Hello,

We sell motion controls to builders of small packaging and labelling machines, and we need an AC servo motor to go with our 200 V amplifier. You would make 60,000 a year for us.

It is the 200 W size: 0.64 N m at 3000 r/min all day, 1.9 N m for peaks, and up to 4500 r/min. At the rated point our amplifier is set for 103 V between lines and 1.3 A a phase, with 3.9 A for peaks.

It must fit the common 60 mm servo mounting: a 60 mm square face, a 50 h7 pilot 3 mm high, and four M5 bolts on a 70 mm circle, tightened from behind with a straight key. The shaft is 14 h6, 30 mm long from the face, with a 5 × 5 × 20 key and M4 in its end. We have 100 mm behind the face. Only the connector side may stand out from the square, by 15 mm, transport protection included. Keep it under 1.2 kg, and the rotor's inertia under 0.3 kg cm², because the machines index fast.

Belts pull with 245 N at the shaft's tip, and couplings push inward with 98 N. The bearings should last 20,000 h at that. The air reaches 40 °C; judge the winding against class B on a 250 × 250 × 6 mm aluminium plate. Coolant splashes, so we need IP65 except where the shaft comes out. Exposed metal must be earthed through the power plug.

The amplifier reads position at 17 bits a turn over RS-485 and can spare 150 mA at 5 V. Our four-pole power plug has M2 screws on 11.7 × 20.2 mm; the encoder plug has nine poles. Both leave on the same side.

We take it that you have the usual motor maker's shop: machining, grinding, winding, presswork, moulding, casting, extrusion, welding, plating and electronics, with suppliers for forgings, magnets, bearings and fasteners.

Regards

---

**What the 60 mm square leaves**

200 W at 3000 r/min, or 314 rad/s, is 0.64 N m. The motor drives directly, so magnets and copper must make all of it.

From front to rear I stack a front bracket (9 mm), the stator body (39 mm), a rear bracket (15.6 mm) and the encoder's room with its cover (24.4 mm): 88 mm. A packaged encoder with its own bearings and coupling would save me the optical work. Two 4 mm bearings and an 8 mm coupling would bring the motor to 104 mm, though, so the code disc runs on the motor's own shaft.

For the body I weigh an aluminium tube against moulding the housing straight over the wound stator. A tube with 2.5 mm walls leaves 55 mm for the core. Torque goes roughly with diameter squared, so that costs 7 %, and a longer stack would have to win it back. The coils would also sit in air unless they were potted. The moulded body takes a 57 mm core behind 1.2 to 1.4 mm of compound at the flats, fills round the coils and closes the motor. It is a thermoset, listed as bakelite; the grade I call for is a heat-conducting BMC of 0.9 W/m K.

The M5 bolts take the corners. A recess runs the whole length there, and an 8.5 mm cap head keeps about 0.5 mm at the tightest place, the blended root behind the ear. Four M3 × 56 tie screws stand on one side of the recesses and the cover's four screws on the other. At 0.6 N m a tie screw pulls about 1 kN. Friction then holds 4 × 1000 N × 0.15 × 31 mm = 19 N m, against 1.9 N m of peak reaction.

**Torque from 25 mm of iron**

I choose twelve teeth with one coil each, and ten poles. Eight poles would lower the winding factor from 0.93 to 0.87 and cog 24 times a turn. Ten poles cog 60 times, every 6°, and two magnet rows turned by 3° work against each other.

The teeth are separate stacks of 72 sheets of 0.35 mm electrical steel. Each is wound in the open with 80 turns of 0.425 mm wire, then the twelve are closed round a mandrel and welded. The slot mouth can therefore be only 1.8 mm, since no winding needle has to pass. Moulded end insulators and folded polyester film keep 2 mm of creepage between wire and core. A ring-shaped board joins four coils in series to a phase, in star.

With about 1 T in the gap, a phase gives 320 turns × 0.93 × 1 T × 24.8 mm × 35 mm × 314 / √2 = 57 V. At 1.3 A that is 3 × 57 × 1.3 / 314 = 0.71 N m. After stagger, leakage and drag I estimate 0.65 N m, and 1.94 N m at 3.9 A.

Each phase has 4 × 5.9 m of wire, 2.9 ohm cold and about 3.7 hot, so the winding loses 3 × 1.3² × 3.7 = 19 W.

The rotor carries 20 glued NdFeB magnets on two stamped stacks. At 4500 r/min a 2.3 g magnet pulls outward with only 8 N; glass tape backs up the glue. Over the tape the rotor measures 34.6 mm in a 35.4 mm bore, a gap of 0.4 mm. Holes under the poles take about 0.02 kg cm² off the inertia, which comes to 0.27.

**The belt's pull**

The bearings' middles are 50.8 mm apart, and the tip is 35.7 mm ahead of the front one. 245 N there puts 417 N on the front bearing and 172 N on the rear. A 6202 rated at 7.65 kN lasts (7650 / 417)³ million turns, or 34,000 h at 3000 r/min. Its 35 mm ring also passes the stator's bore, so the finished rotor goes in from behind.

The rear 6201 is the fixed bearing, held by a circlip on the shaft and a screwed plate in the bracket. It sits next to the encoder, so the shaft's growth goes forward, away from the disc. A wave washer loads the front ring with 60 N and lets it slide. Inward thrust at the rear is thus 98 + 60 = 158 N. With the belt's share that makes 0.56 × 172 + 1.75 × 158 = 373 N, and a 6201 rated at 6.8 kN lasts 34,000 h.

The shaft is C45, ground on its seats. Its 15 mm journal ends at the mounting face; carried on through the bracket, it would take the first 3.5 mm of the 14 h6 end. The bracket's hole is 14.6 mm, which leaves 0.3 mm all round. At the 13.6 mm relief just ahead of the face, 245 N × 30 mm = 7.35 N m gives 30 MPa, and the keyway's inner end sees slightly less before notch effects. Trebled for the notch it is 90 MPa; C45 bears about 250 MPa in rotating bending, so the shaft holds.

**Reading the angle**

A glass disc with 512 lines sits on an aluminium hub, shrunk on the shaft and secured by a screw. An infrared LED shines through it onto a detector 1 mm away. 17 bits need 256 steps a line, which the board has to interpolate; its interpolator, memory, regulator and RS-485 driver aren't in the model yet. The disc is shifted on its hub while the shaft turns in its own bearings, until the track runs true to 0.003 mm; at 12.5 mm radius that is 0.8 minute of arc. A dowel clocks the rear bracket to the stator within 0.1°, and the remaining offset to the back EMF is stored in the encoder.

**Shapes for 60,000 a year**

Both brackets are die-cast A380, turned on faces, seats and bores. Sheets are stamped and interlocked in the die. The cover, encoder holder and end insulators are injection-moulded in glass-filled PBT; the walls of cover and holder have draft. Bearings, magnets, sockets, disc, O-rings and all screws but the tie screws are bought. Soft moulded caps protect the sockets in transit.

O-rings seal the two bracket joints and a rubber gasket the cover. The power socket is moulded in and the encoder socket glued into the cover. A brass strap takes earth from the power socket to a pin welded to the core, and on to a tab behind the rear bracket. A lead joins that tab to the bracket, and the tie screws carry earth to the flange.

No cable leaves the motor. Inside, a five-wire harness plugs into the encoder board. A second plug feeds the LED and ties the shield to the bracket, so cover and board come off without soldering.

The front bracket stands face down and takes the washer, O-ring and stator. The rotor, with both bearings and the rear bracket, is lowered in and tied. Holder, disc, board and cover follow.

**Against the brief**

- Continuous 0.64 N m: to be tested; the estimate of 0.65 leaves almost nothing.
- Peak 1.9 N m: to be tested; estimate 1.94.
- 4500 r/min: to be tested; the back EMF is 148 V between lines.
- 103 V at the rated point: missed by my sum; (57 + 1.3 × 3.7) × √3 = 107 V, before the winding's inductance.
- Mounting and key: met, 60 mm square, 50 h7 × 3 mm pilot, four holes on 70 mm, key 5 × 5 × 20. Shaft: met, 30 mm with M4, 14 h6 from the face on, but for a grinding relief 1.1 mm wide. M5 access: met, but with only 0.5 mm round a cap head and no room for a 10 mm washer.
- Length: met, 88 of 100 mm. Stand-out: met, 12 of 15 mm, over the encoder's cap.
- Mass: met, 1.0 of 1.2 kg. Inertia: met, 0.27 of 0.3 kg cm².
- Bearing life: met by calculation, over 30,000 h at both ends at 3000 r/min, and over 20,000 h at 4500 r/min.
- Class B: to be tested; I estimate 92 °C with the BMC, and 117 °C in plain bakelite, against 130 °C.
- IP65 and earthing: to be tested.
- 17 bits over RS-485: to be tested once the board's chips are chosen. That is resolution; centring error alone is about five steps.
- Encoder supply: to be tested; I expect 100 mA at most.
- Plugs: met, M2 on 11.7 × 20.2 mm and nine poles, both on one side.
- 60,000 a year: not shown; the processes suit it, but cycle times for 720,000 coils and 60,000 disc centrings must be worked out.

Three points aren't settled in the model that follows, and they hold up its release. The encoder board needs its chips. Only 0.8 mm of plastic covers the connection board's live tab under a slit in the power socket; that insulation must be worked out and high-voltage tested, or the tab cut lower. And I have to ask the buyer whether the amplifier can be set for 107 V at the rated point, plus what the measured inductance adds. Coils of 77 turns would bring my sum down to 103 V, but the torque at 1.3 A to 0.65 × 77 / 80 = 0.63 N m.

I accept some weak spots. A moulded-in winding can't be repaired, and a new disc must be centred again. The shaft's passage has no oil seal.

design.py (build123d, millimetres) builds the pieces and their assembly, and ends with product, the parts list, where each made piece names the folder of its shop programs. Its other words: bodies: what moves as one, the first standing still; joins: how the copies of a body hold; joints: a tree, each at 0 in the pose drawn; flexible: thin and springy; cables: drawn only; order: each copy with the way it comes from, and how far; show: about six seconds of the product at work; stands: false if it is held, hung or bolted down; mounted: what a wall, door or bench holds; in_place: wound, tied or threaded where it sits; carries: the load of its use; yearly: how many are made in a year; spec: the ratings, loads, sizes and flows of such a product; drives: what moves each axis; tolerances: datums, sizes and fits that matter, by piece. Part 1 of 2:

FILE: design.py
"""AC servo motor, 200 W, 3000 r/min, 60 mm frame, with keyed shaft and optical encoder.

The pieces are drawn in the motor's frame: z along the shaft with the mounting face at 0,
y toward the sockets, x upward. The stator's pieces, retainer, grommet, sockets, caps, key and standard parts have their own origins.
"""
import functools
import math

from build123d import *


# ---------------------------------------------------------------- outside
FRAME = 60
FLANGE_T, FLANGE_R = 7, 4
BOLT_CIRCLE, BOLT_HOLE, BOLT_CHAMFER = 70, 5.8, 0.5  # 60 mm servo flange, for M5 bolts
PILOT_D, PILOT_H = 50, 3  # 50 h7 pilot of that flange
BODY_FRONT, BODY_REAR = -9, -48
BRACKET_REAR = -63.6
COVER_END = -88
RECESS, RECESS_R = 10.6, 6.5  # corner recesses that clear the mounting bolts
CHANNEL, CHANNEL_DEEP, CHANNEL_R = 12.7, 7.1, 3.4  # screw channels: wall from the middle, depth, root
EDGE_R, BLEND, NOTCH_BLEND = 0.6, 0.45, 0.25  # upright corners; edges and roots of ears, feet and lugs; of the tie screws' notches
FRONT_DRAFT, BODY_DRAFT, REAR_DRAFT, COVER_DRAFT, CORE_DRAFT, SLIDE_DRAFT = 2, 0.5, 1.2, 0.6, 3, 2
STOCK = 0.4  # on the faces of brackets and body that are machined
LEAD_IN = 0.3
TIE_AT, TIE_SEAT, TIE_HEAD = (26.5, 16.2), -59.5, (5.5, 2.1)  # tie screws, one in each corner
TIE_L, TIE_SHANK, TIE_THREAD, TIE_TAP = 56, 2.68, 12, (6.7, 7.5)  # M3, 8.8, at 0.6 N m: 4.8 deep, and 1.9 short of the tap's end
TIE_CORED, TIE_DRILLED = (3, 3.9), (3.5, 24)  # in the body: core pin, front and rear; drill and its depth from the front
COVER_SCREW_AT, COVER_SCREW_L = TIE_AT[::-1], 12
M3_CLEAR, M3_CORE, M3_TAPPED, M3_MOUTH = 3.4, 2.5, 7.3, 3.5
KEY_ANGLE = 22

# ---------------------------------------------------------------- brackets inside
SPIGOT_D, SPIGOT_BORE, SPIGOT_H, SPIGOT_PLAY = 53, 48.6, 2.5, 0.04
COUNTERBORE = 2.7
ORING_CORD, ORING_GROOVE_D, ORING_GROOVE = 1, 55.6, 0.8
POCKET_D, RIB_T = 51.4, 2.5
FRONT_HUB_D, FRONT_FLOOR, FRONT_RIBS, SHAFT_HOLE = 40.4, -3.5, 8, 14.6
REAR_HUB_D, REAR_FLOOR, REAR_RIBS, REAR_HOLE = 37, -60.8, 6, 22
BOSS_D, BOSS_TOP = 50.8, -65.8  # machined face for the encoder; its rim centres the cover
SCREW_BOSS_D = 6.4
DOWEL_AT, DOWEL_D, DOWEL_L = (-14.5, -27.2), 2.5, 8  # clocks the rear bracket, and with it the encoder, on the stator within 0.1 degree
DOWEL_GRIP, DOWEL_PLAY, DOWEL_CORE = 0.02, 0.1, 2.3
WINDOW_AT, WINDOW_D = (0, 22), 5  # passes the earth strap's tab
GROMMET_D, GROMMET_L, GROMMET_HEAD = 5.8, 3.5, (6.6, 0.8)  # shuts that window round the tab

# ---------------------------------------------------------------- bearings and rotor
# With 245 N at the shaft's tip, 98 N of thrust and 3000 r/min, each bearing lasts over 30,000 h (ISO 281).
FRONT_BEARING = (15, 35, 11, 21.4)  # 6202: bore, outside, width, inner ring
REAR_BEARING = (12, 32, 10, 18.4)  # 6201
JOURNAL_GRIP, SEAT_PLAY = 0.005, 0.01  # k5 and H7
SEAT_LIMITS = [-SEAT_PLAY, round(0.025 - SEAT_PLAY, 3)]  # H7 on the bearing's own diameter
WASHER_SEAT = 1.5
WAVE_OD, WAVE_ID, WAVE_T, WAVE_HIGH = 34.6, 29, 0.4, 1.7  # 3.8 high when free: 60 N
FRONT_SHOULDER = WASHER_SEAT - WAVE_HIGH - FRONT_BEARING[2]
REAR_SHOULDER = -51.5
REAR_SEAT = REAR_SHOULDER - REAR_BEARING[2]
HUB_FACE = REAR_SHOULDER - 0.15  # the outer ring stands proud at its narrowest, so the retainer bears on it
RETAINER_T, RETAINER_BORE, RETAINER_D, RETAINER_EAR = 3, 28, 38, 8.6
RETAINER_SCREW_R, RETAINER_SCREW_L, RETAINER_TURN = 19.4, 8, 45  # 0.2 N m each: 900 N on the ring
CLIP_T, CLIP_GROOVE, CLIP_SLOT = 1, 11.5, 1.1  # DIN 471, 12 x 1
SHAFT_D, SHAFT_L, SHAFT_STEP = 14, 30, 0  # 14 h6 x 30; the front journal ends at the mounting face
KEY_W, KEY_L, KEYWAY, KEY_FROM_TIP, KEY_GRIP = 5, 20, 3, 3, 0.03  # DIN 6885 A, in a P9 keyway
COLLAR_D, CORE_SEAT_D, CORE_PLAY, NECK_D = 19.6, 18, 0.02, 16  # the core is bonded to its ground seat
GROOVE_W, GROOVE_FLOOR, TANG_W, TANG_AT = 3, 8.1, 2.95, 8.2  # the laminations' tangs lie in a groove in line with the keyway
RELIEF = 0.2  # grinding reliefs, as wide as the circlip's groove
STUB_D, STUB_GRIP, STUB_ROOT, STUB_END = 8, 0.015, -63.6, -72.6  # ground with the journals; the hub goes on warm
TIP_THREAD, TIP_CORE, TIP_DRILLED, TIP_CENTRE = 15, 3.3, 17, 5  # M4
STUB_THREAD, STUB_DRILLED, STUB_CENTRE = 7.5, 9, 4  # M3
POLES, STAGGER = 10, 3  # two rows of magnets, turned against cogging
ROTOR_D, MAGNET_T, MAGNET_SPAN, MAGNET_CROWN, MAGNET_PLAY = 34.2, 3, 32.4, 10, 0.1
BAND_T = 0.2
ROW_SHEETS, ROTOR_SHEET_T = 25, 0.5  # one stack under each row
ROW = ROW_SHEETS * ROTOR_SHEET_T
FENCE_W, FENCE_H = 0.8, 0.5  # ribs that place each magnet within 0.2 degree
LIGHT_R, LIGHT_D, ROTOR_DIMPLE = 11.4, 3.2, (1.5, 0.3)  # holes under the poles keep the rotor's inertia to 0.27 kg cm2
PEG_PLAY = 0.2  # along the slot, and in the free holes, of a stack's first sheet
BALANCE_D, BALANCE_BORE, BALANCE_T, PUTTY_R, PUTTY_D, PUTTY_HOLES = 33.6, CORE_SEAT_D + 0.04, 2, 12.9, 3, 8  # aluminium plates that stop the magnets and take balancing putty

# ---------------------------------------------------------------- stator
TEETH, SHEETS, SHEET_T = 12, 72, 0.35
STACK = SHEETS * SHEET_T
CORE_FRONT = -14.6
CORE_REAR, CORE_MIDDLE = CORE_FRONT - STACK, CORE_FRONT - STACK / 2
CORE_D, BORE_D = 57, 35.4  # the front bearing passes through the bore
YOKE_AT, TIP_AT, TOOTH_W, SLOT_MOUTH, ROOT_R = 25.3, 18.7, 4.8, 1.8, 0.35
TONGUE_AT, TONGUE_R, TONGUE_PLAY = 27.2, 0.5, 0.03  # keys a tooth to its neighbour
DIMPLES, DIMPLE, DIMPLE_GRIP = ((20, 0), (26, 0)), (1.2, 0.2), 0.01  # half-sheared pegs, across and high, lock each sheet to the next
END_SHEETS, SKIRT_T, SKIRT_W, SKIRT_L, SKIRT_PLAY = 4, 0.8, 10.4, 1.35, 0.03  # the sheets at both ends are cut back for the end insulator's skirt
# The liner laps that skirt, stands out of the stack and folds back over the coil: 2 mm of creepage from any wire to the core.
LINER_T, LINER_R, LINER_FLAP, LINER_GAP = 0.19, 0.2, 2.2, 0.05
LINER_PROUD = (0.4, 1.8)  # along the tooth's flank, and along yoke and tip
WIRE_D, WIRE_PITCH, LEAD_R = 0.425, 0.475, 0.6  # bare, and over the enamel
LAYERS = (13, 12, 13, 12, 13, 10, 7, 4)  # places in each nested layer; the crossings take four, which leaves 80 turns
LAYER_PITCH = WIRE_PITCH * math.sin(math.radians(60))
COIL_OUT, COIL_HALF = YOKE_AT - LINER_T, TOOTH_W / 2 + LINER_T
LAST_LAYER = COIL_HALF + WIRE_PITCH / 2 + LAYER_PITCH * (len(LAYERS) - 1)
SADDLE_H, SADDLE_R, CHEEK_H, SHOULDER_H, POST_H = 1.1, 0.8, 3.4, 2.8, 4.8  # end insulator
SHOULDER_OUT, SHOULDER_W, POST_W, LEAD_SLOT, LEAD_LOW, LEAD_H = 27.7, 12.8, 4.5, 1.1, 2.1, 3.5
PIN_D, PIN_GRIP, PIN_FLOOR = 1, 0.01, 0.8
PIN_AT = (26.5, LAST_LAYER - (PIN_D + WIRE_D) / 2)  # the last turn runs out against it
RING_OD, RING_ID, RING_T, RING_HOLE = 56.6, 40, 1.2, 1.4  # connection board; each pin may stand 0.2 off its place
RING_Z = CORE_REAR - POST_H
PIN_TIP = RING_Z - RING_T - 0.8
PIN_L = CORE_REAR - PIN_FLOOR - PIN_TIP
TAB_W, TAB_TOP = 15, 32
EARTH_L, EARTH_Y, EARTH_WELDED = 10, 27.9, 8  # steel pin, welded to so many sheets in the first tooth's groove
STRAP_W, STRAP_T, STRAP_R, STRAP_EYE = 3.2, 0.8, 0.8, 1.1  # earth strap, from the socket's contact and that pin to the encoder's room
BLADE_W, BLADE_L, BLADE_END, BLADE_HOLE = 2.8, 10.5, -73, (1.2, 3.3)  # its end is a tab to DIN 46244, 2.8 x 0.8, with the hole for the catch
PILLAR, PILLAR_END = (5.8, 3.4), -58  # the body stiffens it and leads it to the window
CLIP = (3.8, 2, 6)  # flag receptacle on that tab
BARREL_D, BARREL_L = 2, 4.5
BARREL_Z = BLADE_END - 0.2 - BARREL_D / 2

# ---------------------------------------------------------------- power socket and its pad
POWER_Z, POWER_X, POWER_TOP = -39.3, 5.8, 33
POWER_PAD = (-47.8, -29.9, 26.6)  # from, to, width
POWER_SEAM = (1.3, 0.8, 0.15)  # step round its face: from the front edge, from the sides, depth
SOCKET_L, SOCKET_W, SOCKET_T, SOCKET_R = 15.3, 24, 3.5, 2.6
SOCKET_WAIST = (7.1, 0.9)
SOCKET_SLIT, SLIT_DEEP = (0.35, 13), 0.2  # a full wall stays between the rear slit and the connection board's live tab
INSERT_PITCH, INSERT_D, INSERT_L, INSERT_MOUTH = (11.7, 20.2), 2.6, SOCKET_T, 2.25
POWER_SHROUD = (7.6, 15.4, 4.4, 2)  # length, width, height, corner
CONTACT_PITCH, CONTACT_Y = 3.8, 30.5  # earth, U, V, W
CONTACTS = [POWER_X + CONTACT_PITCH * (k - 1.5) for k in range(4)]

# ---------------------------------------------------------------- cover, encoder socket, caps
GASKET_T, GASKET_GAP = 1, 0.8
STOP_D = 4.6  # collars under the cover's feet set that gap, at 0.2 N m on each screw
COVER_MOUTH = BRACKET_REAR - GASKET_GAP
COVER_HALF, COVER_WALL = 29.7, 1.6
TIE_WALL = (COVER_HALF - CHANNEL_DEEP, CHANNEL)  # floor and wall of a tie screw's channel
FOOT_TOP = -68.3
LUG, LUG_RIM = (-68.8, -71.5), 1  # guards that keep a driver off the tie screws
SHUT_OFF = 3  # draft of the channels under them, along whose edges the mould's halves shut on each other
PAD_TOP, PAD_FRONT, PAD_END, PAD_X, PAD_R = 33.2, -63.9, -87.1, (4.5, -23.1), 2.8
SEAM_PATCH = (2, 1, -70.3, 0.1)  # step that the core half leaves round each lug: beyond the channel's wall and floor, end, height
LAND_X, LAND_END, LAND_TOP = 7.7, -85, 29.85  # flat that the mould's slide leaves beside the pad
SIGNAL_Z, SIGNAL_X, SIGNAL_TURN = -75.5, -9.8, 8
SIGNAL_FLANGE = (17.8, 22.8, 1.8, 3.6)  # length, width, thickness, corner
SIGNAL_MOAT, SIGNAL_MOAT_DEEP, SIGNAL_KEY = 1.1, 0.5, 7
SIGNAL_SHROUD = (13.6, 18.2, 5, 1.8)
SIGNAL_TAIL = (10, 8, 4.6, 5.4)  # length, width, depth under the flange, offset
CAP_WALL, CAP_GRIP = 1.1, 0.4  # the caps are stretched over the shrouds
POWER_DOME, SIGNAL_DOME = (1.3, 0.3), (1.8, 0.9)  # rise of the crown, and of its drip point
LABEL, LABEL_R = (32, 30, 0.05), 1.5  # rating label, on the underside

# ---------------------------------------------------------------- encoder
TRACK_R, DISC_D, DISC_BORE, DISC_T, DISC_Z = 12.5, 30, 10, 0.8, -75.2
DISC_SHIFT = 0.1  # room to centre the disc by its track on the running shaft: to 0.003, which is 0.8 minute of arc
HUB_D, HUB_FLANGE_D, HUB_FLANGE_T, HUB_END, HUB_SCREW_L = 12, 16, 1.2, -76.4, 10
HUB_LIMITS = [-0.005, 0.005]  # of its bore, which stays tight on the stub when the motor is hot
BOARD_D, BOARD_BORE, BOARD_T, BOARD_Z, BOARD_HOLE = 45, 8, 1.6, -78.2, 2.4  # the detector stands 1 off the disc
DUST_BORE, HOLDER_WALL = 32.4, 1.6
POST_R, POST_D, POST_TURN, POST_HOLE, POST_SCREW_L = 19.3, 4.8, 30, 1.8, 6.5
EAR_R, EAR_D, EAR_T, EAR_HOLE, EAR_SCREW_L = 21.6, 6.4, 2, 2.9, 6
TAG_TURNS, TAG_TAILS, TAG_SCREW_L = (320, 180), (50, 110), 6  # earth, shield
TAG_HOLE, TAG_RING, TAG_T, TAG_BEND, TAG_W, TAG_HIGH, TAG_EYE = 3.2, 5.5, 0.3, 4.5, 3, 6.15, 1.4  # solder tag M3
LAMP_TURN, LAMP_Z, LAMP_D, LAMP_RIM, TOWER_D, TOWER_TOP = 200, -69.6, 4.7, 5.4, 8, -73.2
LAMP_WAY = (2.6, 2.8)  # notch for the lamp's leads
DETECTOR = (5, 5, 1.2)
HARNESS_POLES, HARNESS_AT = 5, (13.5, -2)  # from the socket: 5 V, 0 V, the serial pair and the shield
PIGTAIL_POLES, PIGTAIL_AT, PIGTAIL_TURN = 3, (-16, 0), -90  # to the lamp, and the shield on to the bracket
HEADER, PLUG = (3, 4.2, 3.4), (1.65, 4.4, 2.4)  # width beyond the outer poles, depth, height
PLUG_IN, PLUG_PITCH = 3, 1.25

BASE = (Align.CENTER, Align.CENTER, Align.MIN)
TOP = (Align.CENTER, Align.CENTER, Align.MAX)


def slope(angle):
    return math.tan(math.radians(angle))


def polar(radius, angle):
    return radius * math.cos(math.radians(angle)), radius * math.sin(math.radians(angle))


def pinwheel(x, y):
    return [(x, y), (-y, x), (-x, -y), (y, -x)]


def circle_of(radius, count, start=0):
    return [polar(radius, start + 360 * k / count) for k in range(count)]


def level(z):
    return Plane.XY.offset(z)


def side(x, y, z, turn=0):
    """A plane on the sockets' side: its x runs along the shaft, its y upward."""
    return Plane(origin=(x, y, z), x_dir=(-math.sin(math.radians(turn)), 0, math.cos(math.radians(turn))), z_dir=(0, 1, 0))


def section(points):
    """A half section of (radius, z) points, to be revolved about z."""
    with BuildSketch(Plane.XZ) as half:
        Polygon(*points, align=None)
    return half.sketch


def revolved(points):
    with BuildPart() as solid:
        revolve(section(points), Axis.Z)
    return solid.part


def drafted(sketch, amount, angle):
    """The sketch extruded, its sides leaning in by the angle (out, if that is negative)."""
    base = sketch.faces()[0]
    way = base.normal_at() * math.copysign(1, amount)
    with BuildPart() as prism:
        extrude(sketch, amount=abs(amount), dir=way)
        draft([f for f in prism.faces() if abs(f.normal_at().dot(way)) < 0.5], Plane(base.center(), z_dir=way), angle)
    return prism.part


def outline(half, z, ties=False, screws=False, wall=0):
    """The motor's square with its recessed corners, with channels for the tie screws and the cover's screws; or what lies a wall inside it."""
    big, at = 30, half - RECESS - wall
    beside, floor = CHANNEL - wall + big / 2, half - CHANNEL_DEEP - wall + big / 2
    with BuildSketch(level(z)) as shape:
        Rectangle(2 * (half - wall), 2 * (half - wall))
        with Locations(*pinwheel(at + big / 2, at + big / 2)):
            RectangleRounded(big, big, RECESS_R + wall, mode=Mode.SUBTRACT)
        if ties or screws:
            with Locations(*pinwheel(floor, beside) * ties, *pinwheel(beside, floor) * screws):
                RectangleRounded(big, big, CHANNEL_R + wall, mode=Mode.SUBTRACT)
        fillet(corners(shape), EDGE_R)
    return shape.sketch


def corners(sketch):
    """The vertices at which an outline changes its direction."""
    edges = sketch.edges()
    def way(edge, vertex):
        return edge.tangent_at(0 if (edge.position_at(0) - Vector(vertex)).length < 1e-4 else 1)
    def sharp(vertex):
        a, b = [e for e in edges if any((Vector(v) - Vector(vertex)).length < 1e-4 for v in e.vertices())]
        return way(a, vertex).cross(way(b, vertex)).length > 0.1
    return [v for v in sketch.vertices() if sharp(v)]


def notched(block, wall, top, root, angle, blend):
    """The block with a drafted notch in each corner from z = top to its rear end; wall: (x, y) of the notch's sides. Its floor and rim are blended."""
    end = block.bounding_box().min.Z
    with BuildPart() as notch:
        with BuildSketch(level(top), mode=Mode.PRIVATE) as plan:
            with Locations(tuple(wall)):
                RectangleRounded(FRAME / 2, FRAME / 2, root, align=(Align.MIN, Align.MIN))
        add(drafted(plan.sketch, end - 1 - top, -angle))
        fillet(notch.edges().group_by(Axis.Z)[-1], blend)
    with BuildPart() as cut:
        add(block)
        with PolarLocations(0, 4):
            add(notch.part, mode=Mode.SUBTRACT)
        fillet([e for e in cut.edges(Select.NEW) if e.center().Z > end + 0.01], blend)
    return cut.part


def spigot_seat(face, way):
    """Section of a bracket's counterbore and O-ring groove, from the joint face inward."""
    seat = SPIGOT_D / 2 + SPIGOT_PLAY / 2
    return [(ORING_GROOVE_D / 2, face), (ORING_GROOVE_D / 2, face + way * ORING_GROOVE), (seat + 0.2, face + way * ORING_GROOVE),
            (seat, face + way * (ORING_GROOVE + 0.2)), (seat, face + way * COUNTERBORE)]


def cored_pocket(mouth, floor, hub_d, ribs, rib_top, turn=0, bosses=()):
    """The room that the die cores out between a bracket's hub and its rim, less ribs and bosses (x, y, d, top)."""
    up = 1 if mouth > floor else -1
    with BuildPart() as room:
        lean = abs(mouth - floor) * slope(CORE_DRAFT)
        ring = section([(hub_d / 2, mouth), (POCKET_D / 2, mouth), (POCKET_D / 2 - lean, floor), (hub_d / 2 + lean, floor)])
        revolve(ring, Axis.Z)
        fillet(room.edges().group_by(Axis.Z)[0 if up > 0 else -1], 1.2)
        with BuildPart(mode=Mode.SUBTRACT):
            with BuildSketch(level(rib_top)):
                with PolarLocations((hub_d + POCKET_D) / 4, ribs, turn):
                    Rectangle((POCKET_D - hub_d) / 2 + 2, RIB_T)
            extrude(amount=-up * (abs(rib_top - floor) + 1), taper=-CORE_DRAFT)
            for x, y, d, top in bosses:
                high = abs(top - floor) + 1
                with Locations(Location((x, y, top), (0 if up > 0 else 180, 0, 0))):
                    Cone(d / 2 + high * slope(CORE_DRAFT), d / 2, high, align=TOP)
        tops = [rib_top, *(boss[3] for boss in bosses)]
        fillet([e for e in room.edges(Select.NEW) if all(abs(e.center().Z - top) > 0.01 for top in tops)], EDGE_R)
    return room.part


def cast_spigot(d, root, top):
    """A spigot as cast, with stock, draft and an eased root."""
    r, ease = d / 2 + STOCK, math.copysign(EDGE_R, top - root)
    return revolved([(0, root), (r + 0.15 + EDGE_R, root), (r + 0.15, root + ease), (r, top), (0, top)])


def drilled(d, depth, point=118):
    """A blind hole down from z = 0, with the drill's point."""
    with BuildPart() as hole:
        revolve(section([(0, 0), (d / 2, 0), (d / 2, -depth), (0, -depth - d / 2 / slope(point / 2))]), Axis.Z)
    return hole.part


def tapped(d, core, thread, depth, mouth=0):
    """A blind tapped hole down from z = 0, countersunk to the mouth."""
    with BuildPart() as hole:
        add(drilled(core, depth))
        Cylinder(d / 2, thread, align=TOP)
        if mouth:
            Cone(0, mouth / 2, mouth / 2, align=TOP)
    return hole.part


# ================================================================ front bracket
FRONT_HUB_END = BODY_FRONT + 0.2
FRONT_SEAT_D = FRONT_BEARING[1] + SEAT_PLAY
BOLTS = circle_of(BOLT_CIRCLE / 2, 4, 45)


def front_casting():
    back, top = BODY_FRONT - STOCK, PILOT_H + STOCK
    with BuildPart() as casting:
        with BuildSketch(level(STOCK), mode=Mode.PRIVATE) as flange:
            RectangleRounded(FRAME, FRAME, FLANGE_R)
        at = FRAME / 2 - RECESS - (STOCK + FLANGE_T) * slope(FRONT_DRAFT)
        add(notched(drafted(flange.sketch, back - STOCK, FRONT_DRAFT), (at, at), -FLANGE_T, RECESS_R, FRONT_DRAFT, BLEND))
        add(cast_spigot(PILOT_D, STOCK, top))
        add(cored_pocket(back, FRONT_FLOOR, FRONT_HUB_D, FRONT_RIBS, BODY_FRONT + COUNTERBORE + STOCK), mode=Mode.SUBTRACT)
        seat, hole = FRONT_SEAT_D / 2 - STOCK, SHAFT_HOLE / 2 - STOCK
        floor = WASHER_SEAT - STOCK
        revolve(section([(0, back), (seat + 0.15, back), (seat - 0.3, floor - 0.8), (seat - 1.1, floor), (hole, floor), (hole - 0.2, top), (0, top)]), Axis.Z, mode=Mode.SUBTRACT)
        with Locations(*[(x, y, STOCK) for x, y in BOLTS]):
            Cone(BOLT_HOLE / 2 - 0.2, BOLT_HOLE / 2 - 0.7, FLANGE_T + STOCK, align=TOP, mode=Mode.SUBTRACT)
    return casting.part


def make_front_bracket():
    seat, hole, far = FRONT_SEAT_D / 2, SHAFT_HOLE / 2, FRAME
    with BuildPart() as bracket:
        add(front_casting())
        # mounting face and pilot
        revolve(section([(0, PILOT_H), (PILOT_D / 2 - LEAD_IN, PILOT_H), (PILOT_D / 2, PILOT_H - LEAD_IN), (PILOT_D / 2, 0), (far, 0), (far, 5), (0, 5)]), Axis.Z, mode=Mode.SUBTRACT)
        # joint face, counterbore, bearing seat and shaft hole
        clear = FRONT_HUB_D / 2 + 2
        revolve(section([(far, BODY_FRONT - 2), (far, BODY_FRONT), *spigot_seat(BODY_FRONT, 1), (clear, BODY_FRONT + COUNTERBORE), (clear, FRONT_HUB_END),
                         (seat + LEAD_IN, FRONT_HUB_END), (seat, FRONT_HUB_END + LEAD_IN), (seat, WASHER_SEAT), (WAVE_ID / 2 - 0.5, WASHER_SEAT),
                         (hole, WASHER_SEAT), (hole, 5), (0, 5), (0, BODY_FRONT - 2)]), Axis.Z, mode=Mode.SUBTRACT)
        with Locations(*[Location((x, y, -FLANGE_T), (180, 0, 0)) for x, y in BOLTS]):
            CounterSinkHole(BOLT_HOLE / 2, BOLT_HOLE / 2 + BOLT_CHAMFER, FLANGE_T + 1, 90)
        with Locations(*[Location((x, y, BODY_FRONT), (180, 0, 0)) for x, y in pinwheel(*TIE_AT)]):
            add(tapped(3, M3_CORE, *TIE_TAP, M3_MOUTH), mode=Mode.SUBTRACT)  # for the tie screws
    return bracket.part


# ================================================================ rear bracket
REAR_SEAT_D = REAR_BEARING[1] + SEAT_PLAY
REAR_TAP = (M3_TAPPED, 8.3)
RETAINER_SCREWS = circle_of(RETAINER_SCREW_R, 3, RETAINER_TURN)
RETAINER_ROOM = RETAINER_SCREW_R + RETAINER_EAR / 2 + 0.4
EARS = circle_of(EAR_R, 3)
TAGS = [polar(EAR_R, turn) for turn in TAG_TURNS]
CSK_D = 6.9  # ISO 10642 M3, a little under the face
DOWEL_REAMED = DOWEL_L / 2 + 0.5
DOWEL_DRILLED = DOWEL_REAMED + 0.6


def rear_casting():
    front, back, top = BODY_REAR + STOCK, BRACKET_REAR - STOCK, BOSS_TOP - STOCK
    hub_face = HUB_FACE + STOCK
    with BuildPart() as casting:
        block = drafted(outline(FRAME / 2, front), back - front, REAR_DRAFT)
        add(notched(block, [at + 0.2 for at in TIE_WALL], TIE_SEAT, CHANNEL_R, FRONT_DRAFT, NOTCH_BLEND))  # for the tie screws' heads
        add(cast_spigot(BOSS_D, back, top))
        bosses = [(x, y, SCREW_BOSS_D, hub_face) for x, y in RETAINER_SCREWS]
        add(cored_pocket(front, REAR_FLOOR, REAR_HUB_D - 0.6, REAR_RIBS, HUB_FACE - 0.8, RETAINER_TURN, bosses), mode=Mode.SUBTRACT)
        seat, hole, shoulder = REAR_SEAT_D / 2 - STOCK, REAR_HOLE / 2 - STOCK, REAR_SEAT + STOCK
        revolve(section([(0, front), (REAR_HUB_D / 2 + 1, front), (REAR_HUB_D / 2 + 0.6, hub_face), (seat + 0.15, hub_face), (seat - 0.3, shoulder + 0.8), (seat - 1.1, shoulder),
                         (hole + 0.1, shoulder), (hole - 0.25, top), (0, top)]), Axis.Z, mode=Mode.SUBTRACT)
        with Locations((*WINDOW_AT, top)):
            Cone(WINDOW_D / 2, WINDOW_D / 2 + 0.3, REAR_FLOOR + 1.5 - top, align=BASE, mode=Mode.SUBTRACT)
    return casting.part


def make_rear_bracket():
    seat, hole, far = REAR_SEAT_D / 2, REAR_HOLE / 2, FRAME
    with BuildPart() as bracket:
        add(rear_casting())
        # gasket face and encoder boss
        revolve(section([(0, BOSS_TOP), (BOSS_D / 2 - LEAD_IN, BOSS_TOP), (BOSS_D / 2, BOSS_TOP + LEAD_IN), (BOSS_D / 2, BRACKET_REAR), (far, BRACKET_REAR),
                         (far, BOSS_TOP - 2), (0, BOSS_TOP - 2)]), Axis.Z, mode=Mode.SUBTRACT)
        # joint face, counterbore, room for the retainer, bearing seat
        revolve(section([(far, BODY_REAR + 2), (far, BODY_REAR), *spigot_seat(BODY_REAR, -1), (RETAINER_ROOM, BODY_REAR - COUNTERBORE), (RETAINER_ROOM, HUB_FACE),
                         (seat + LEAD_IN, HUB_FACE), (seat, HUB_FACE - LEAD_IN), (seat, REAR_SEAT), (hole, REAR_SEAT), (hole, BOSS_TOP + LEAD_IN),
                         (hole + LEAD_IN, BOSS_TOP), (0, BOSS_TOP), (0, BODY_REAR + 2)]), Axis.Z, mode=Mode.SUBTRACT)
        with Locations(*[(x, y, BODY_REAR) for x, y in pinwheel(*TIE_AT)]):
            Cylinder(M3_CLEAR / 2, BODY_REAR - TIE_SEAT, align=TOP, mode=Mode.SUBTRACT)
        with Locations(*[Location((x, y, BRACKET_REAR), (180, 0, 0)) for x, y in pinwheel(*COVER_SCREW_AT)]):
            add(tapped(3, M3_CORE, *REAR_TAP), mode=Mode.SUBTRACT)
        with Locations(*[(x, y, HUB_FACE) for x, y in RETAINER_SCREWS]):
            add(tapped(3, M3_CORE, *REAR_TAP, M3_MOUTH), mode=Mode.SUBTRACT)
        with Locations((*DOWEL_AT, BODY_REAR)):
            add(drilled(DOWEL_CORE, DOWEL_DRILLED), mode=Mode.SUBTRACT)
            CounterSinkHole((DOWEL_D - DOWEL_GRIP) / 2, DOWEL_D / 2 + LEAD_IN, DOWEL_REAMED, 90)
        for d, places in ((2.5, EARS), (3, TAGS)):  # tapped through
            with Locations(*[(x, y, BOSS_TOP) for x, y in places]):
                Cylinder(d / 2, REAR_FLOOR - BOSS_TOP + 1, align=BASE, mode=Mode.SUBTRACT)
    return bracket.part


def make_lead_grommet():
    """Drawn as moulded, with its head on z = 0; it is pushed over the earth strap's tab."""
    r, (head, high) = GROMMET_D / 2, GROMMET_HEAD
    with BuildPart() as grommet:
        revolve(section([(0, high), (head / 2, high), (head / 2, 0), (r, 0), (r, 1 - GROMMET_L), (r - 0.6, -GROMMET_L), (0, -GROMMET_L)]), Axis.Z)
        Box(BLADE_W, STRAP_T, 2 * GROMMET_L, mode=Mode.SUBTRACT)
    return grommet.part


def retainer_outline():
    with BuildSketch() as plate:
        Circle(RETAINER_D / 2)
        with PolarLocations(RETAINER_SCREW_R - 2, 3, RETAINER_TURN):
            SlotCenterToCenter(4, RETAINER_EAR)
        offset(amount=2)
        offset(amount=-2)  # rounds the ears' roots
    return plate.sketch


def make_bearing_retainer():
    with BuildPart() as retainer:
        extrude(retainer_outline(), amount=RETAINER_T)
        Hole(RETAINER_BORE / 2)
        with Locations(*[(x, y, RETAINER_T) for x, y in RETAINER_SCREWS]):
            CounterSinkHole(M3_CLEAR / 2, CSK_D / 2, RETAINER_T, 90)
    return retainer.part


# ================================================================ stator
HALF_PITCH = 180 / TEETH
TOOTH_TURNS = [90 - 360 / TEETH * k for k in range(TEETH)]  # tooth 0 lies under the power socket


def tooth_sector(narrower=0):
    """One tooth's share of the circle, less a gap along each side."""
    apex = narrower / math.sin(math.radians(HALF_PITCH))
    with BuildSketch() as sector:
        Polygon((apex, 0), (apex + FRAME, -FRAME * slope(HALF_PITCH)), (apex + FRAME, FRAME * slope(HALF_PITCH)), align=None)
    return sector.sketch


def tooth_tip(back):
    with BuildSketch() as tip:
        Rectangle(2 * back, FRAME)
        add(tooth_sector(SLOT_MOUTH / 2), mode=Mode.INTERSECT)
        Circle(BORE_D / 2, mode=Mode.SUBTRACT)
    return tip.sketch


def rebates(play=0):
    """Where the end insulator's skirt takes the place of steel: the tip's wings, both flanks, and the yoke beside them."""
    inner, outer = TOOTH_W / 2 - SKIRT_T, SKIRT_W / 2
    with BuildSketch() as both:
        with Locations(*[(YOKE_AT + SKIRT_T + play, way * (inner + outer) / 2) for way in (1, -1)]):
            RectangleRounded(YOKE_AT / 2, outer - inner + 2 * play, ROOT_R + play, align=(Align.MAX, Align.CENTER))
    return both.sketch


def tooth_outline(cut_back=False):
    """A tooth with its share of the yoke."""
    with BuildSketch() as tooth:
        Circle(CORE_D / 2)
        add(tooth_sector(), mode=Mode.INTERSECT)
        Rectangle(2 * YOKE_AT, FRAME, mode=Mode.SUBTRACT)
        with Locations(((YOKE_AT + TIP_AT) / 2, 0)):
            Rectangle(YOKE_AT - TIP_AT, TOOTH_W)
        add(tooth_tip(TIP_AT))
        fillet([v for v in tooth.vertices() if abs(abs(v.Y) - TOOTH_W / 2) < 1e-3], ROOT_R)
        if cut_back:
            add(rebates(SKIRT_PLAY), mode=Mode.SUBTRACT)
        with Locations(polar(TONGUE_AT, HALF_PITCH)):
            Circle(TONGUE_R)
        with Locations(polar(TONGUE_AT, -HALF_PITCH)):
            Circle(TONGUE_R + TONGUE_PLAY, mode=Mode.SUBTRACT)
        with Locations((EARTH_Y + 1, 0)):  # groove by which the winder holds it, and for the earth pin
            SlotCenterToCenter(2, PIN_D, mode=Mode.SUBTRACT)
    return tooth.sketch


def lamination(plan, thick, places, dimple, first):
    """A sheet whose pegs lock into the pits of the one before it. The first of a stack is pierced instead, so that the stacks part in the die."""
    d, high = dimple
    with BuildPart() as sheet:
        extrude(plan, amount=thick)
        with Locations(*places):
            Cylinder(d / 2, thick if first else high, align=BASE, mode=Mode.SUBTRACT)
        if not first:
            with Locations(*[(x, y, thick) for x, y in places]):
                Cylinder((d + DIMPLE_GRIP) / 2, high, align=BASE)
    return sheet.part


def make_tooth_lamination():
    return lamination(tooth_outline(), SHEET_T, DIMPLES, DIMPLE, first=False)


def make_tooth_end_lamination():
    return lamination(tooth_outline(cut_back=True), SHEET_T, DIMPLES, DIMPLE, first=False)


def make_tooth_first_lamination():
    return lamination(tooth_outline(cut_back=True), SHEET_T, DIMPLES, DIMPLE, first=True)


def liner_path():
    """The corners of the film's middle: flap, tip, flank, yoke, flap."""
    tip, yoke, flank = TIP_AT + LINER_T / 2, YOKE_AT - LINER_T / 2, (TOOTH_W + LINER_T) / 2
    off, (dx, dy) = (LINER_GAP + LINER_T / 2) / math.cos(math.radians(HALF_PITCH)), polar(LINER_FLAP, HALF_PITCH)
    low, high = (x * slope(HALF_PITCH) - off for x in (tip, yoke))
    return [(tip + dx, low + dy), (tip, low), (tip, flank), (yoke, flank), (yoke, high), (yoke - dx, high - dy)]


def make_slot_liner():
    """Creased film in one half of a slot; its flaps are held open while the coil is wound. z = 0 is the middle of the stack."""
    with BuildPart() as liner:
        with BuildSketch():
            with BuildLine():
                FilletPolyline(*liner_path(), radius=LINER_R + LINER_T / 2)
            trace(line_width=LINER_T)
        extrude(amount=STACK / 2 + LINER_PROUD[1], both=True)
        with Locations(*[(YOKE_AT, 0, way * (STACK + LINER_PROUD[0])) for way in (1, -1)]):  # notches through which the turns pass
            Box(FRAME, 2 * (COIL_HALF + 2 * LINER_R), STACK, mode=Mode.SUBTRACT)
    return liner.part


def make_end_insulator():
    """z = 0 lies on the stack's end. Its skirt grips the end sheets on both flanks, which keeps it from turning."""
    middle, deep, slot = (YOKE_AT + SHOULDER_OUT) / 2, SHOULDER_OUT - YOKE_AT, YOKE_AT - TIP_AT
    with BuildPart() as insulator:
        with Locations((TIP_AT + slot / 2, 0)):  # saddle
            Box(slot, TOOTH_W, SADDLE_H, align=BASE)
        fillet(insulator.edges().filter_by(Axis.X).group_by(Axis.Z)[-1], SADDLE_R - LINER_T)
        extrude(tooth_tip(TIP_AT), amount=CHEEK_H)
        with Locations((middle, 0)):
            Box(deep, SHOULDER_W, SHOULDER_H, align=BASE)
        with BuildSketch():  # skirt
            add(rebates())
            add(insulator.faces().sort_by(Axis.Z)[0], mode=Mode.INTERSECT)
        extrude(amount=SKIRT_L, dir=(0, 0, -1))
        with BuildSketch(level(SHOULDER_H)):  # post on which the connection board lies
            with Locations((middle, 0)):
                Rectangle(deep, POST_W)
        extrude(amount=POST_H - SHOULDER_H, taper=1)
        with Locations(*[(middle, way * (POST_W + LEAD_SLOT) / 2, LEAD_LOW - WIRE_PITCH / 2) for way in (1, -1)]):
            Box(deep, LEAD_SLOT, POST_H, align=BASE, mode=Mode.SUBTRACT)  # for the coil's first lead
        with Locations(*[(PIN_AT[0], way * PIN_AT[1], PIN_FLOOR) for way in (1, -1)]):
            Cylinder((PIN_D - PIN_GRIP) / 2, POST_H, align=BASE, mode=Mode.SUBTRACT)
        with Locations((EARTH_Y, 0)):  # clears the earth pin
            Cylinder(PIN_D / 2 + 0.1, POST_H, align=BASE, mode=Mode.SUBTRACT)
    return insulator.part


def wire_at(layer, place):
    """The middle of a turn in the slot, counted from the tooth's flank and from the yoke."""
    return COIL_OUT - WIRE_PITCH * (place + 0.5 + layer % 2 / 2), COIL_HALF + WIRE_PITCH / 2 + LAYER_PITCH * layer


FULL_LAYERS = len(LAYERS) - LAYERS[::-1].index(LAYERS[0])  # the others form a stair
STAIR = [(layer, wire_at(layer, LAYERS[layer] - 1)[0]) for layer in range(FULL_LAYERS - 1, len(LAYERS))]  # layer, and its innermost turn


def winding_room():
    """The room that one coil takes with the tooth in it; z = 0 is the middle of the stack."""
    with BuildPart() as room:
        for layer, inmost in STAIR:
            out, start = WIRE_PITCH + LAYER_PITCH * layer, TIP_AT if layer < FULL_LAYERS else inmost - WIRE_PITCH / 2
            with BuildSketch(Plane.YZ.offset(start)):
                RectangleRounded(2 * (COIL_HALF + out), STACK + 2 * (SADDLE_H + out), SADDLE_R + out)
            extrude(amount=YOKE_AT - start)
    return room.part


def lead_paths():
    """The coil's two leads: from the first layer and from the last, each to its terminal pin."""
    end, (x, y), last, beside = -STACK / 2, wire_at(0, 0), STAIR[-1][1], PIN_AT[0] + (PIN_D + WIRE_D) / 2
    return ([(x, -y, end + 1), (x, -y, end - LEAD_LOW), (beside, -y, end - LEAD_LOW), (beside, -y, end - LEAD_H), (beside, -PIN_AT[1] - 0.6, end - LEAD_H)],
            [(last, LAST_LAYER, end + 1), (last, LAST_LAYER, end - LEAD_H), (beside, LAST_LAYER, end - LEAD_H)])


def make_coil():
    covers = [*(inmost for _, inmost in STAIR[1:]), COIL_OUT]
    outer = sorted(at for (layer, _), cover in zip(STAIR, covers) for at in (wire_at(layer, n) for n in range(LAYERS[layer])) if at[0] < cover)
    inner = outer[0][0] - WIRE_PITCH / 2
    with BuildPart() as coil:
        with BuildSketch(Plane.YZ, mode=Mode.PRIVATE) as window:
            RectangleRounded(2 * COIL_HALF, STACK + 2 * SADDLE_H, SADDLE_R)
        with BuildSketch() as turns:  # the outer wires lie on a solid block
            Polygon((inner, COIL_HALF), (COIL_OUT, COIL_HALF), (COIL_OUT, LAST_LAYER), *outer[::-1], (inner, outer[0][1]), align=None)
            fillet(turns.vertices().group_by(Axis.Y)[0], WIRE_PITCH / 2)
            with Locations(*outer):
                Circle((WIRE_D + WIRE_PITCH) / 4)
        sweep(path=window.sketch.wire())
        for points in lead_paths():
            with BuildLine() as lead:
                FilletPolyline(*points, radius=LEAD_R)
            with BuildSketch(Plane(points[0])):
                Circle(WIRE_D / 2)
            sweep(path=lead.line)
    return coil.part


def pin(length):
    with BuildPart() as wire:
        Cylinder(PIN_D / 2, length, align=BASE)
        chamfer(wire.edges().filter_by(GeomType.CIRCLE), 0.15)
    return wire.part


def make_terminal_pin():
    return pin(PIN_L)


def make_earth_pin():
    return pin(EARTH_L)


def turned(x, y, angle):
    a, b = polar(x, angle), polar(y, angle + 90)
    return a[0] + b[0], a[1] + b[1]


TERMINALS = [turned(PIN_AT[0], way * PIN_AT[1], turn) for turn in TOOTH_TURNS for way in (1, -1)]
RING_HOLES = TERMINALS + [(x, CONTACT_Y) for x in CONTACTS] + [(0, EARTH_Y)]
STRAP_EYES = [(CONTACTS[0], CONTACT_Y), (0, EARTH_Y)]
STRAP_Z = RING_Z - RING_T


def ring_outline():
    """The connection board as the motor's frame sees it."""
    with BuildSketch() as ring:
        Circle(RING_OD / 2)
        with Locations((POWER_X, TAB_TOP / 2)):
            Rectangle(TAB_W, TAB_TOP)
        fillet([v for v in corners(ring) if v.Y < TAB_TOP - 1], 1)
        Circle(RING_ID / 2, mode=Mode.SUBTRACT)
    return ring.sketch


def make_connection_board():
    """Its upper side faces the encoder, so y runs the other way."""
    with BuildPart() as board:
        with BuildSketch():
            add(mirror(ring_outline(), Plane.XZ, mode=Mode.PRIVATE))
            with Locations(*[(x, -y) for x, y in RING_HOLES]):
                Circle(RING_HOLE / 2, mode=Mode.SUBTRACT)
        extrude(amount=RING_T)
    return board.part


def blade_outline(start, end):
    """The strap's straight leg from its start to the tab's end, with the tab's shoulders and lead-in."""
    root, wide, narrow = end - BLADE_L, STRAP_W / 2, BLADE_W / 2
    half = [(wide, start), (wide, root - 1), (narrow, root), (narrow, end - 1), (narrow - 0.5, end)]
    return [*half, *[(-x, y) for x, y in half[::-1]]]


def earth_strap(eyes=True):
    """It lies on the connection board over the earth contact's tail and the earth pin, and turns back through the rear bracket."""
    y, bend = WINDOW_AT[1], STRAP_R + STRAP_T
    with BuildPart() as strap:
        with BuildSketch(Plane.YZ) as side_view:
            Polygon((TAB_TOP, STRAP_Z), (y - STRAP_T / 2, STRAP_Z), (y - STRAP_T / 2, STRAP_Z - 2 * bend), (y + STRAP_T / 2, STRAP_Z - 2 * bend),
                    (y + STRAP_T / 2, STRAP_Z - STRAP_T), (TAB_TOP, STRAP_Z - STRAP_T), align=None)
            fillet(side_view.vertices().group_by(Axis.X)[1].sort_by(Axis.Y)[-1], STRAP_R)
            fillet(side_view.vertices().group_by(Axis.X)[0].sort_by(Axis.Y)[-1], bend)
        extrude(amount=STRAP_W / 2, both=True)
        with BuildSketch(Plane(origin=(0, y, 0), x_dir=(1, 0, 0), z_dir=(0, 1, 0))):
            Polygon(*blade_outline(2 * bend - STRAP_Z, -BLADE_END), align=None)
            with Locations((0, -BLADE_END - BLADE_HOLE[1])):
                Circle(BLADE_HOLE[0] / 2, mode=Mode.SUBTRACT)
        extrude(amount=STRAP_T / 2, both=True)
        if eyes:
            with Locations(*[(x, y, STRAP_Z) for x, y in STRAP_EYES]):
                Hole(STRAP_EYE / 2, STRAP_T)
    return strap.part


def make_earth_strap():
    return earth_strap()


def make_earth_receptacle():
    """In the motor's frame, on the strap's tab; the lead's barrel points to +x."""
    with BuildPart() as receptacle:
        with Locations((*WINDOW_AT, BLADE_END + CLIP[2])):
            Box(CLIP[0], CLIP[1], BLADE_END + CLIP[2] - BARREL_Z, align=TOP)
            Box(BLADE_W, STRAP_T, CLIP[2] + 0.1, align=TOP, mode=Mode.SUBTRACT)
        with BuildSketch(Plane.YZ.offset(-CLIP[0] / 2)):
            with Locations((WINDOW_AT[1], BARREL_Z)):
                Circle(BARREL_D / 2)
        extrude(amount=CLIP[0] / 2 + BARREL_L)
    return receptacle.part


def socket_flange():
    with BuildPart() as flange:
        with BuildSketch():
            RectangleRounded(SOCKET_L, SOCKET_W, SOCKET_R)
            with GridLocations(0, SOCKET_W, 1, 2):
                Rectangle(SOCKET_WAIST[0], 2 * SOCKET_WAIST[1], mode=Mode.SUBTRACT)
        extrude(amount=-SOCKET_T)
        with Locations((RING_Z - POWER_Z, 0, TAB_TOP - POWER_TOP)):  # pocket for the board's tab
            Box(SOCKET_L, TAB_W, SOCKET_T, align=(Align.MAX, Align.CENTER, Align.MAX), mode=Mode.SUBTRACT)
    return flange.part


POWER_FACE = side(POWER_X, POWER_TOP, POWER_Z)


def dozen(apothem):
    with BuildSketch() as polygon:
        RegularPolygon(apothem, TEETH, major_radius=False, rotation=HALF_PITCH)
    return polygon.sketch

@functools.cache
def wound_stator():
    """The room that core, coils, board, pins, strap and socket take in the body's mould."""
    # The compound that creeps between the turns in the slots is left out
    lead, wide = STAIR[-1][1] - WIRE_PITCH / 2, 2 * LAST_LAYER + WIRE_PITCH + 0.1
    with BuildPart() as tooth:
        add(winding_room())
        extrude(tooth_tip(TIP_AT), amount=STACK / 2 + CHEEK_H, both=True)
        with Locations(((YOKE_AT + SHOULDER_OUT) / 2, 0, 0)):
            Box(SHOULDER_OUT - YOKE_AT, wide, STACK + 2 * POST_H)
        with Locations((lead, 0, -STACK / 2)):  # the last lead
            Box(YOKE_AT - lead, wide, POST_H, align=(Align.MIN, Align.CENTER, Align.MAX))
    with BuildPart() as stator:
        rings = (YOKE_AT, FRAME, 0), (YOKE_AT, SHOULDER_OUT + 0.1, SHOULDER_H), (TIP_AT, YOKE_AT, LINER_PROUD[1])  # yoke; shoulders with their gates' stubs; slots
        for inside, outside, over in rings:
            with BuildSketch(level(CORE_MIDDLE)):
                Circle(CORE_D / 2)
                add(dozen(outside), mode=Mode.INTERSECT)
                add(dozen(inside), mode=Mode.SUBTRACT)
            extrude(amount=STACK / 2 + over, both=True)
        with Locations(*[Location((0, 0, CORE_MIDDLE), turn) for turn in TOOTH_TURNS]):
            add(tooth.part)
        with BuildSketch(level(RING_Z)):
            add(ring_outline())
        extrude(amount=-RING_T)
        with Locations(*[(x, y, PIN_TIP) for x, y in TERMINALS]):
            Cylinder(PIN_D / 2, RING_Z - PIN_TIP, align=BASE)
        with Locations((0, EARTH_Y, PIN_TIP)):
            Cylinder(PIN_D / 2 + 0.1, EARTH_L, align=BASE)
        add(earth_strap(eyes=False))
        with Locations(POWER_FACE):
            add(socket_flange())
        with Locations(*[(x, CONTACT_Y, PIN_TIP) for x in CONTACTS]):
            Cylinder(PIN_D / 2, RING_Z - PIN_TIP, align=BASE)
    return stator.part


BORE_MOUTH = BORE_D + 0.6  # the mandrel's ribs lie in the slots' mouths, and taper toward the middle


def body_skin(stock):
    with BuildPart() as skin:
        add(drafted(outline(FRAME / 2, BODY_REAR - stock), BODY_FRONT - BODY_REAR + 2 * stock, BODY_DRAFT))
        start, end, wide = POWER_PAD
        with BuildSketch(side(POWER_X, POWER_TOP - SOCKET_T, (start + end) / 2)):
            RectangleRounded(end - start, wide, EDGE_R)
        extrude(amount=SOCKET_T - POWER_SEAM[2], taper=1)
        with BuildSketch(side(POWER_X, POWER_TOP, (start + end - POWER_SEAM[0]) / 2 + 0.05)):
            Rectangle(end - start - POWER_SEAM[0] - 0.1, wide - 2 * POWER_SEAM[1])
        extrude(amount=-POWER_SEAM[2])
        for face, way in ((BODY_FRONT, 1), (BODY_REAR, -1)):  # spigots
            tip, rim = face + way * SPIGOT_H, SPIGOT_D / 2 + stock
            revolve(section([(0, face), (rim, face), (rim, tip - way * LEAD_IN), (rim - LEAD_IN, tip), (0, tip)]), Axis.Z)
            revolve(section([(0, face), (SPIGOT_BORE / 2 - 0.2, face), (SPIGOT_BORE / 2, tip), (0, tip)]), Axis.Z, mode=Mode.SUBTRACT)
        with BuildSketch(level(BODY_REAR)):  # pillar round the earth strap, with a foot that ties it to the spigot
            with Locations(WINDOW_AT):
                RectangleRounded(*PILLAR, EDGE_R)
        extrude(amount=PILLAR_END - BODY_REAR, taper=1)
        with Locations((0, (WINDOW_AT[1] + SPIGOT_BORE / 2) / 2 + 1, BODY_REAR)):
            Box(PILLAR[0] - 2 * EDGE_R, SPIGOT_BORE / 2 - WINDOW_AT[1], SPIGOT_H, align=TOP)
    return skin.part


def mandrel_section():
    return [(0, BODY_FRONT), (BORE_MOUTH / 2, BODY_FRONT), (BORE_D / 2 + 0.05, CORE_MIDDLE), (BORE_MOUTH / 2, BODY_REAR), (0, BODY_REAR)]


def body_shape(stock=0):
    """The body as the mould and its mandrel shape it; stock lies on the spigots and joint faces until they are turned."""
    with BuildPart() as body:
        add(body_skin(stock))
        revolve(section(mandrel_section()), Axis.Z, mode=Mode.SUBTRACT)
        with Locations(*[(x, y, BODY_REAR - stock) for x, y in pinwheel(*TIE_AT)]):
            Cone(TIE_CORED[1] / 2, TIE_CORED[0] / 2, BODY_FRONT - BODY_REAR + 2 * stock, align=BASE, mode=Mode.SUBTRACT)
    return body.part


def make_stator_body():
    with BuildPart() as body:
        add(body_shape())
        add(wound_stator(), mode=Mode.SUBTRACT)
        with Locations(*[(x, y, BODY_FRONT) for x, y in pinwheel(*TIE_AT)]):
            add(drilled(*TIE_DRILLED), mode=Mode.SUBTRACT)
        with Locations(Location((*DOWEL_AT, BODY_REAR), (180, 0, 0))):
            add(drilled(DOWEL_D + DOWEL_PLAY, DOWEL_REAMED), mode=Mode.SUBTRACT)
            Cone(0, DOWEL_D / 2 + LEAD_IN, DOWEL_D / 2 + LEAD_IN, align=TOP, mode=Mode.SUBTRACT)
    return body.part


def make_power_contact():
    """In the socket's frame: a pin in the shroud, bent back to the connection board."""
    low = CONTACT_Y - POWER_TOP
    with BuildPart() as contact:
        with BuildLine() as path:
            FilletPolyline((0, 0, POWER_SHROUD[2] - 0.6), (0, 0, low), (PIN_TIP - POWER_Z, 0, low), radius=1.2)
        with BuildSketch(level(POWER_SHROUD[2] - 0.6)):
            Circle(PIN_D / 2)
        sweep(path=path.line)
    return contact.part


def make_power_socket():
    length, width, high, corner = POWER_SHROUD
    with BuildPart() as socket:
        add(socket_flange())
        with BuildSketch():
            RectangleRounded(length, width, corner)
            RectangleRounded(length - 1.8, width - 1.8, corner - 0.9, mode=Mode.SUBTRACT)
            with Locations((length / 2 - 1.2, 0)):  # key
                Rectangle(1.2, 1)
        extrude(amount=high)
        with GridLocations(length + 3.4, 0, 2, 1):  # slits for the plug's gasket
            Box(*SOCKET_SLIT, SLIT_DEEP, align=TOP, mode=Mode.SUBTRACT)
        with GridLocations(*INSERT_PITCH, 2, 2):
            Cylinder(INSERT_D / 2, INSERT_L, align=TOP, mode=Mode.SUBTRACT)
        with GridLocations(0, CONTACT_PITCH, 1, 4):
            add(make_power_contact(), mode=Mode.SUBTRACT)
    return socket.part


def make_socket_insert():
    with BuildPart() as insert:
        Cylinder(INSERT_D / 2, INSERT_L, align=TOP)
        CounterSinkHole(2 / 2, INSERT_MOUTH / 2, INSERT_L - 0.3, 90)  # M2
    return insert.part


# ================================================================ rotor
ROTOR_CORE_D = ROTOR_D - 2 * MAGNET_T
KEY_Z = SHAFT_L - KEY_FROM_TIP - KEY_L / 2
ROTOR_FRONT, ROTOR_REAR = CORE_MIDDLE + ROW, CORE_MIDDLE - ROW
COLLAR_REAR, CORE_SEAT_END = ROTOR_FRONT + BALANCE_T, ROTOR_REAR - BALANCE_T - 0.5
GROOVE_FROM, GROOVE_TO = ROTOR_FRONT + 0.2, CORE_SEAT_END - 2  # middles of its round ends
MAGNET_L = ROW - MAGNET_PLAY
POLE_TURN = -STAGGER / 2  # from the tang, so that the second stack, turned over, gives the stagger
LIGHT_HOLES = circle_of(LIGHT_R, POLES, POLE_TURN)
ROTOR_DIMPLES = circle_of(LIGHT_R, POLES // 2, POLE_TURN + 180 / POLES)
HOLE_PEG, SLOT_PEG = ROTOR_DIMPLES[0], ROTOR_DIMPLES[2]
FREE_PEGS = [at for at in ROTOR_DIMPLES if at not in (HOLE_PEG, SLOT_PEG)]
SLOT_TURN = math.degrees(math.atan2(SLOT_PEG[1] - HOLE_PEG[1], SLOT_PEG[0] - HOLE_PEG[0]))
PUTTY = circle_of(PUTTY_R, PUTTY_HOLES)


def shaft_section(stock=0):
    """(radius, z) from the tip to the encoder's stub; stock stays on what is ground."""
    out, front, rear = SHAFT_D / 2 + stock, (FRONT_BEARING[0] + JOURNAL_GRIP) / 2 + stock, (REAR_BEARING[0] + JOURNAL_GRIP) / 2 + stock
    seat, stub, c = (CORE_SEAT_D - CORE_PLAY) / 2 + stock, (STUB_D + STUB_GRIP) / 2 + stock, LEAD_IN + stock
    return [(out - c - 0.2, SHAFT_L), (out, SHAFT_L - c - 0.2), (out, SHAFT_STEP), (front, SHAFT_STEP - (front - out)), (front, FRONT_SHOULDER),
            (COLLAR_D / 2 - LEAD_IN, FRONT_SHOULDER), (COLLAR_D / 2, FRONT_SHOULDER - LEAD_IN), (COLLAR_D / 2, COLLAR_REAR), (seat, COLLAR_REAR),
            (seat, CORE_SEAT_END + 3 * stock), (NECK_D / 2, CORE_SEAT_END - 1.5), (NECK_D / 2, REAR_SHOULDER + LEAD_IN), (NECK_D / 2 - LEAD_IN, REAR_SHOULDER),
            (rear, REAR_SHOULDER), (rear, STUB_ROOT + c), (rear - c, STUB_ROOT), (stub, STUB_ROOT), (stub, STUB_END + c), (stub - c, STUB_END)]


# (diameter at the floor, z of the lower edge): five grinding reliefs and the circlip's groove
SHAFT_GROOVES = [(SHAFT_D - 2 * RELIEF, SHAFT_STEP), (FRONT_BEARING[0] - 2 * RELIEF, FRONT_SHOULDER), (CORE_SEAT_D - 2 * RELIEF, COLLAR_REAR - CLIP_SLOT),
                 (REAR_BEARING[0] - 2 * RELIEF, REAR_SHOULDER - CLIP_SLOT), (CLIP_GROOVE, REAR_SEAT - CLIP_SLOT), (STUB_D - 2 * RELIEF, STUB_ROOT - CLIP_SLOT)]


def make_shaft():
    with BuildPart() as shaft:
        revolve(section([(0, SHAFT_L), *shaft_section(), (0, STUB_END)]), Axis.Z)
        for d, z in SHAFT_GROOVES:
            revolve(section([(d / 2, z), (COLLAR_D, z), (COLLAR_D, z + CLIP_SLOT), (d / 2, z + CLIP_SLOT)]), Axis.Z, mode=Mode.SUBTRACT)
        with BuildSketch(Plane.YZ.offset(SHAFT_D / 2 - KEYWAY)):
            with Locations((0, KEY_Z)):
                SlotOverall(KEY_L, KEY_W - KEY_GRIP, rotation=90)
        extrude(amount=KEYWAY, mode=Mode.SUBTRACT)
        with BuildSketch(Plane.YZ.offset(GROOVE_FLOOR)):  # groove for the laminations' tangs
            with Locations((0, (GROOVE_FROM + GROOVE_TO) / 2)):
                SlotCenterToCenter(GROOVE_FROM - GROOVE_TO, GROOVE_W, rotation=90)
        extrude(amount=KEYWAY, mode=Mode.SUBTRACT)
        with Locations((0, 0, SHAFT_L)):  # M4 with a centre
            add(tapped(4, TIP_CORE, TIP_THREAD, TIP_DRILLED), mode=Mode.SUBTRACT)
            Cone(0, TIP_CENTRE / 2, TIP_CENTRE / 2 / slope(30), align=TOP, mode=Mode.SUBTRACT)
        with Locations(Location((0, 0, STUB_END), (180, 0, 0))):
            add(tapped(3, M3_CORE, STUB_THREAD, STUB_DRILLED), mode=Mode.SUBTRACT)
            Cone(0, STUB_CENTRE / 2, STUB_CENTRE / 2 / slope(30), align=TOP, mode=Mode.SUBTRACT)
    return shaft.part


def make_key():
    with BuildPart() as key:
        with BuildSketch():
            SlotOverall(KEY_L, KEY_W)
        extrude(amount=KEY_W)
        chamfer(key.edges().group_by(Axis.Z)[0] + key.edges().group_by(Axis.Z)[-1], LEAD_IN)
    return key.part


def rotor_outline():
    with BuildSketch() as sheet:
        Circle(ROTOR_CORE_D / 2)
        with PolarLocations(ROTOR_CORE_D / 2, POLES, POLE_TURN + 180 / POLES):
            RectangleRounded(2 * FENCE_H, FENCE_W, ROTOR_SHEET_T / 2)
        Circle(CORE_SEAT_D / 2, mode=Mode.SUBTRACT)
        with Locations((CORE_SEAT_D / 2, 0)):  # tang
            RectangleRounded(CORE_SEAT_D - 2 * TANG_AT, TANG_W, ROTOR_SHEET_T / 2)
        with Locations(*LIGHT_HOLES):
            Circle(LIGHT_D / 2, mode=Mode.SUBTRACT)
    return sheet.sketch


def make_rotor_lamination():
    return lamination(rotor_outline(), ROTOR_SHEET_T, ROTOR_DIMPLES, ROTOR_DIMPLE, first=False)


def make_rotor_first_lamination():
    """Other punches pierce it than those that raise the pegs, so only two pegs grip it: one in a hole, one in a slot that points at that hole."""
    d = ROTOR_DIMPLE[0]
    with BuildPart() as sheet:
        with BuildSketch():
            add(rotor_outline())
            with Locations(HOLE_PEG):
                Circle(d / 2, mode=Mode.SUBTRACT)
            with Locations(SLOT_PEG):
                SlotCenterToCenter(PEG_PLAY, d, rotation=SLOT_TURN, mode=Mode.SUBTRACT)
            with Locations(*FREE_PEGS):
                Circle((d + PEG_PLAY) / 2, mode=Mode.SUBTRACT)
        extrude(amount=ROTOR_SHEET_T)
    return sheet.part


def make_balance_plate():
    with BuildPart() as plate:
        Cylinder(BALANCE_D / 2, BALANCE_T, align=BASE)
        Hole(BALANCE_BORE / 2)
        with Locations(*PUTTY):
            Hole(PUTTY_D / 2)
    return plate.part


def make_magnet():
    with BuildPart() as magnet:
        with BuildSketch():
            with Locations((ROTOR_D / 2 - MAGNET_CROWN, 0)):
                Circle(MAGNET_CROWN)
            Polygon((0, 0), polar(ROTOR_D, -MAGNET_SPAN / 2), polar(ROTOR_D, MAGNET_SPAN / 2), align=None, mode=Mode.INTERSECT)
            Circle(ROTOR_CORE_D / 2 + 0.03, mode=Mode.SUBTRACT)  # glue line
        extrude(amount=MAGNET_L)
        chamfer(magnet.edges().group_by(Axis.Z)[0].sort_by(SortBy.LENGTH)[-2], 0.3)
    return magnet.part


def make_magnet_band():
    """Glass tape, drawn taut over the crowns of one row."""
    with BuildPart() as band:
        with BuildSketch():
            for more, mode in ((BAND_T, Mode.ADD), (0, Mode.SUBTRACT)):
                crowns = RegularPolygon(ROTOR_D / 2 - MAGNET_CROWN, POLES, mode=Mode.PRIVATE)
                add(offset(crowns, MAGNET_CROWN + more, mode=Mode.PRIVATE), mode=mode)
        extrude(amount=MAGNET_L)
    return band.part


# ================================================================ encoder
POSTS = circle_of(POST_R, 3, POST_TURN)
LAMP_AT = polar(TRACK_R, LAMP_TURN)
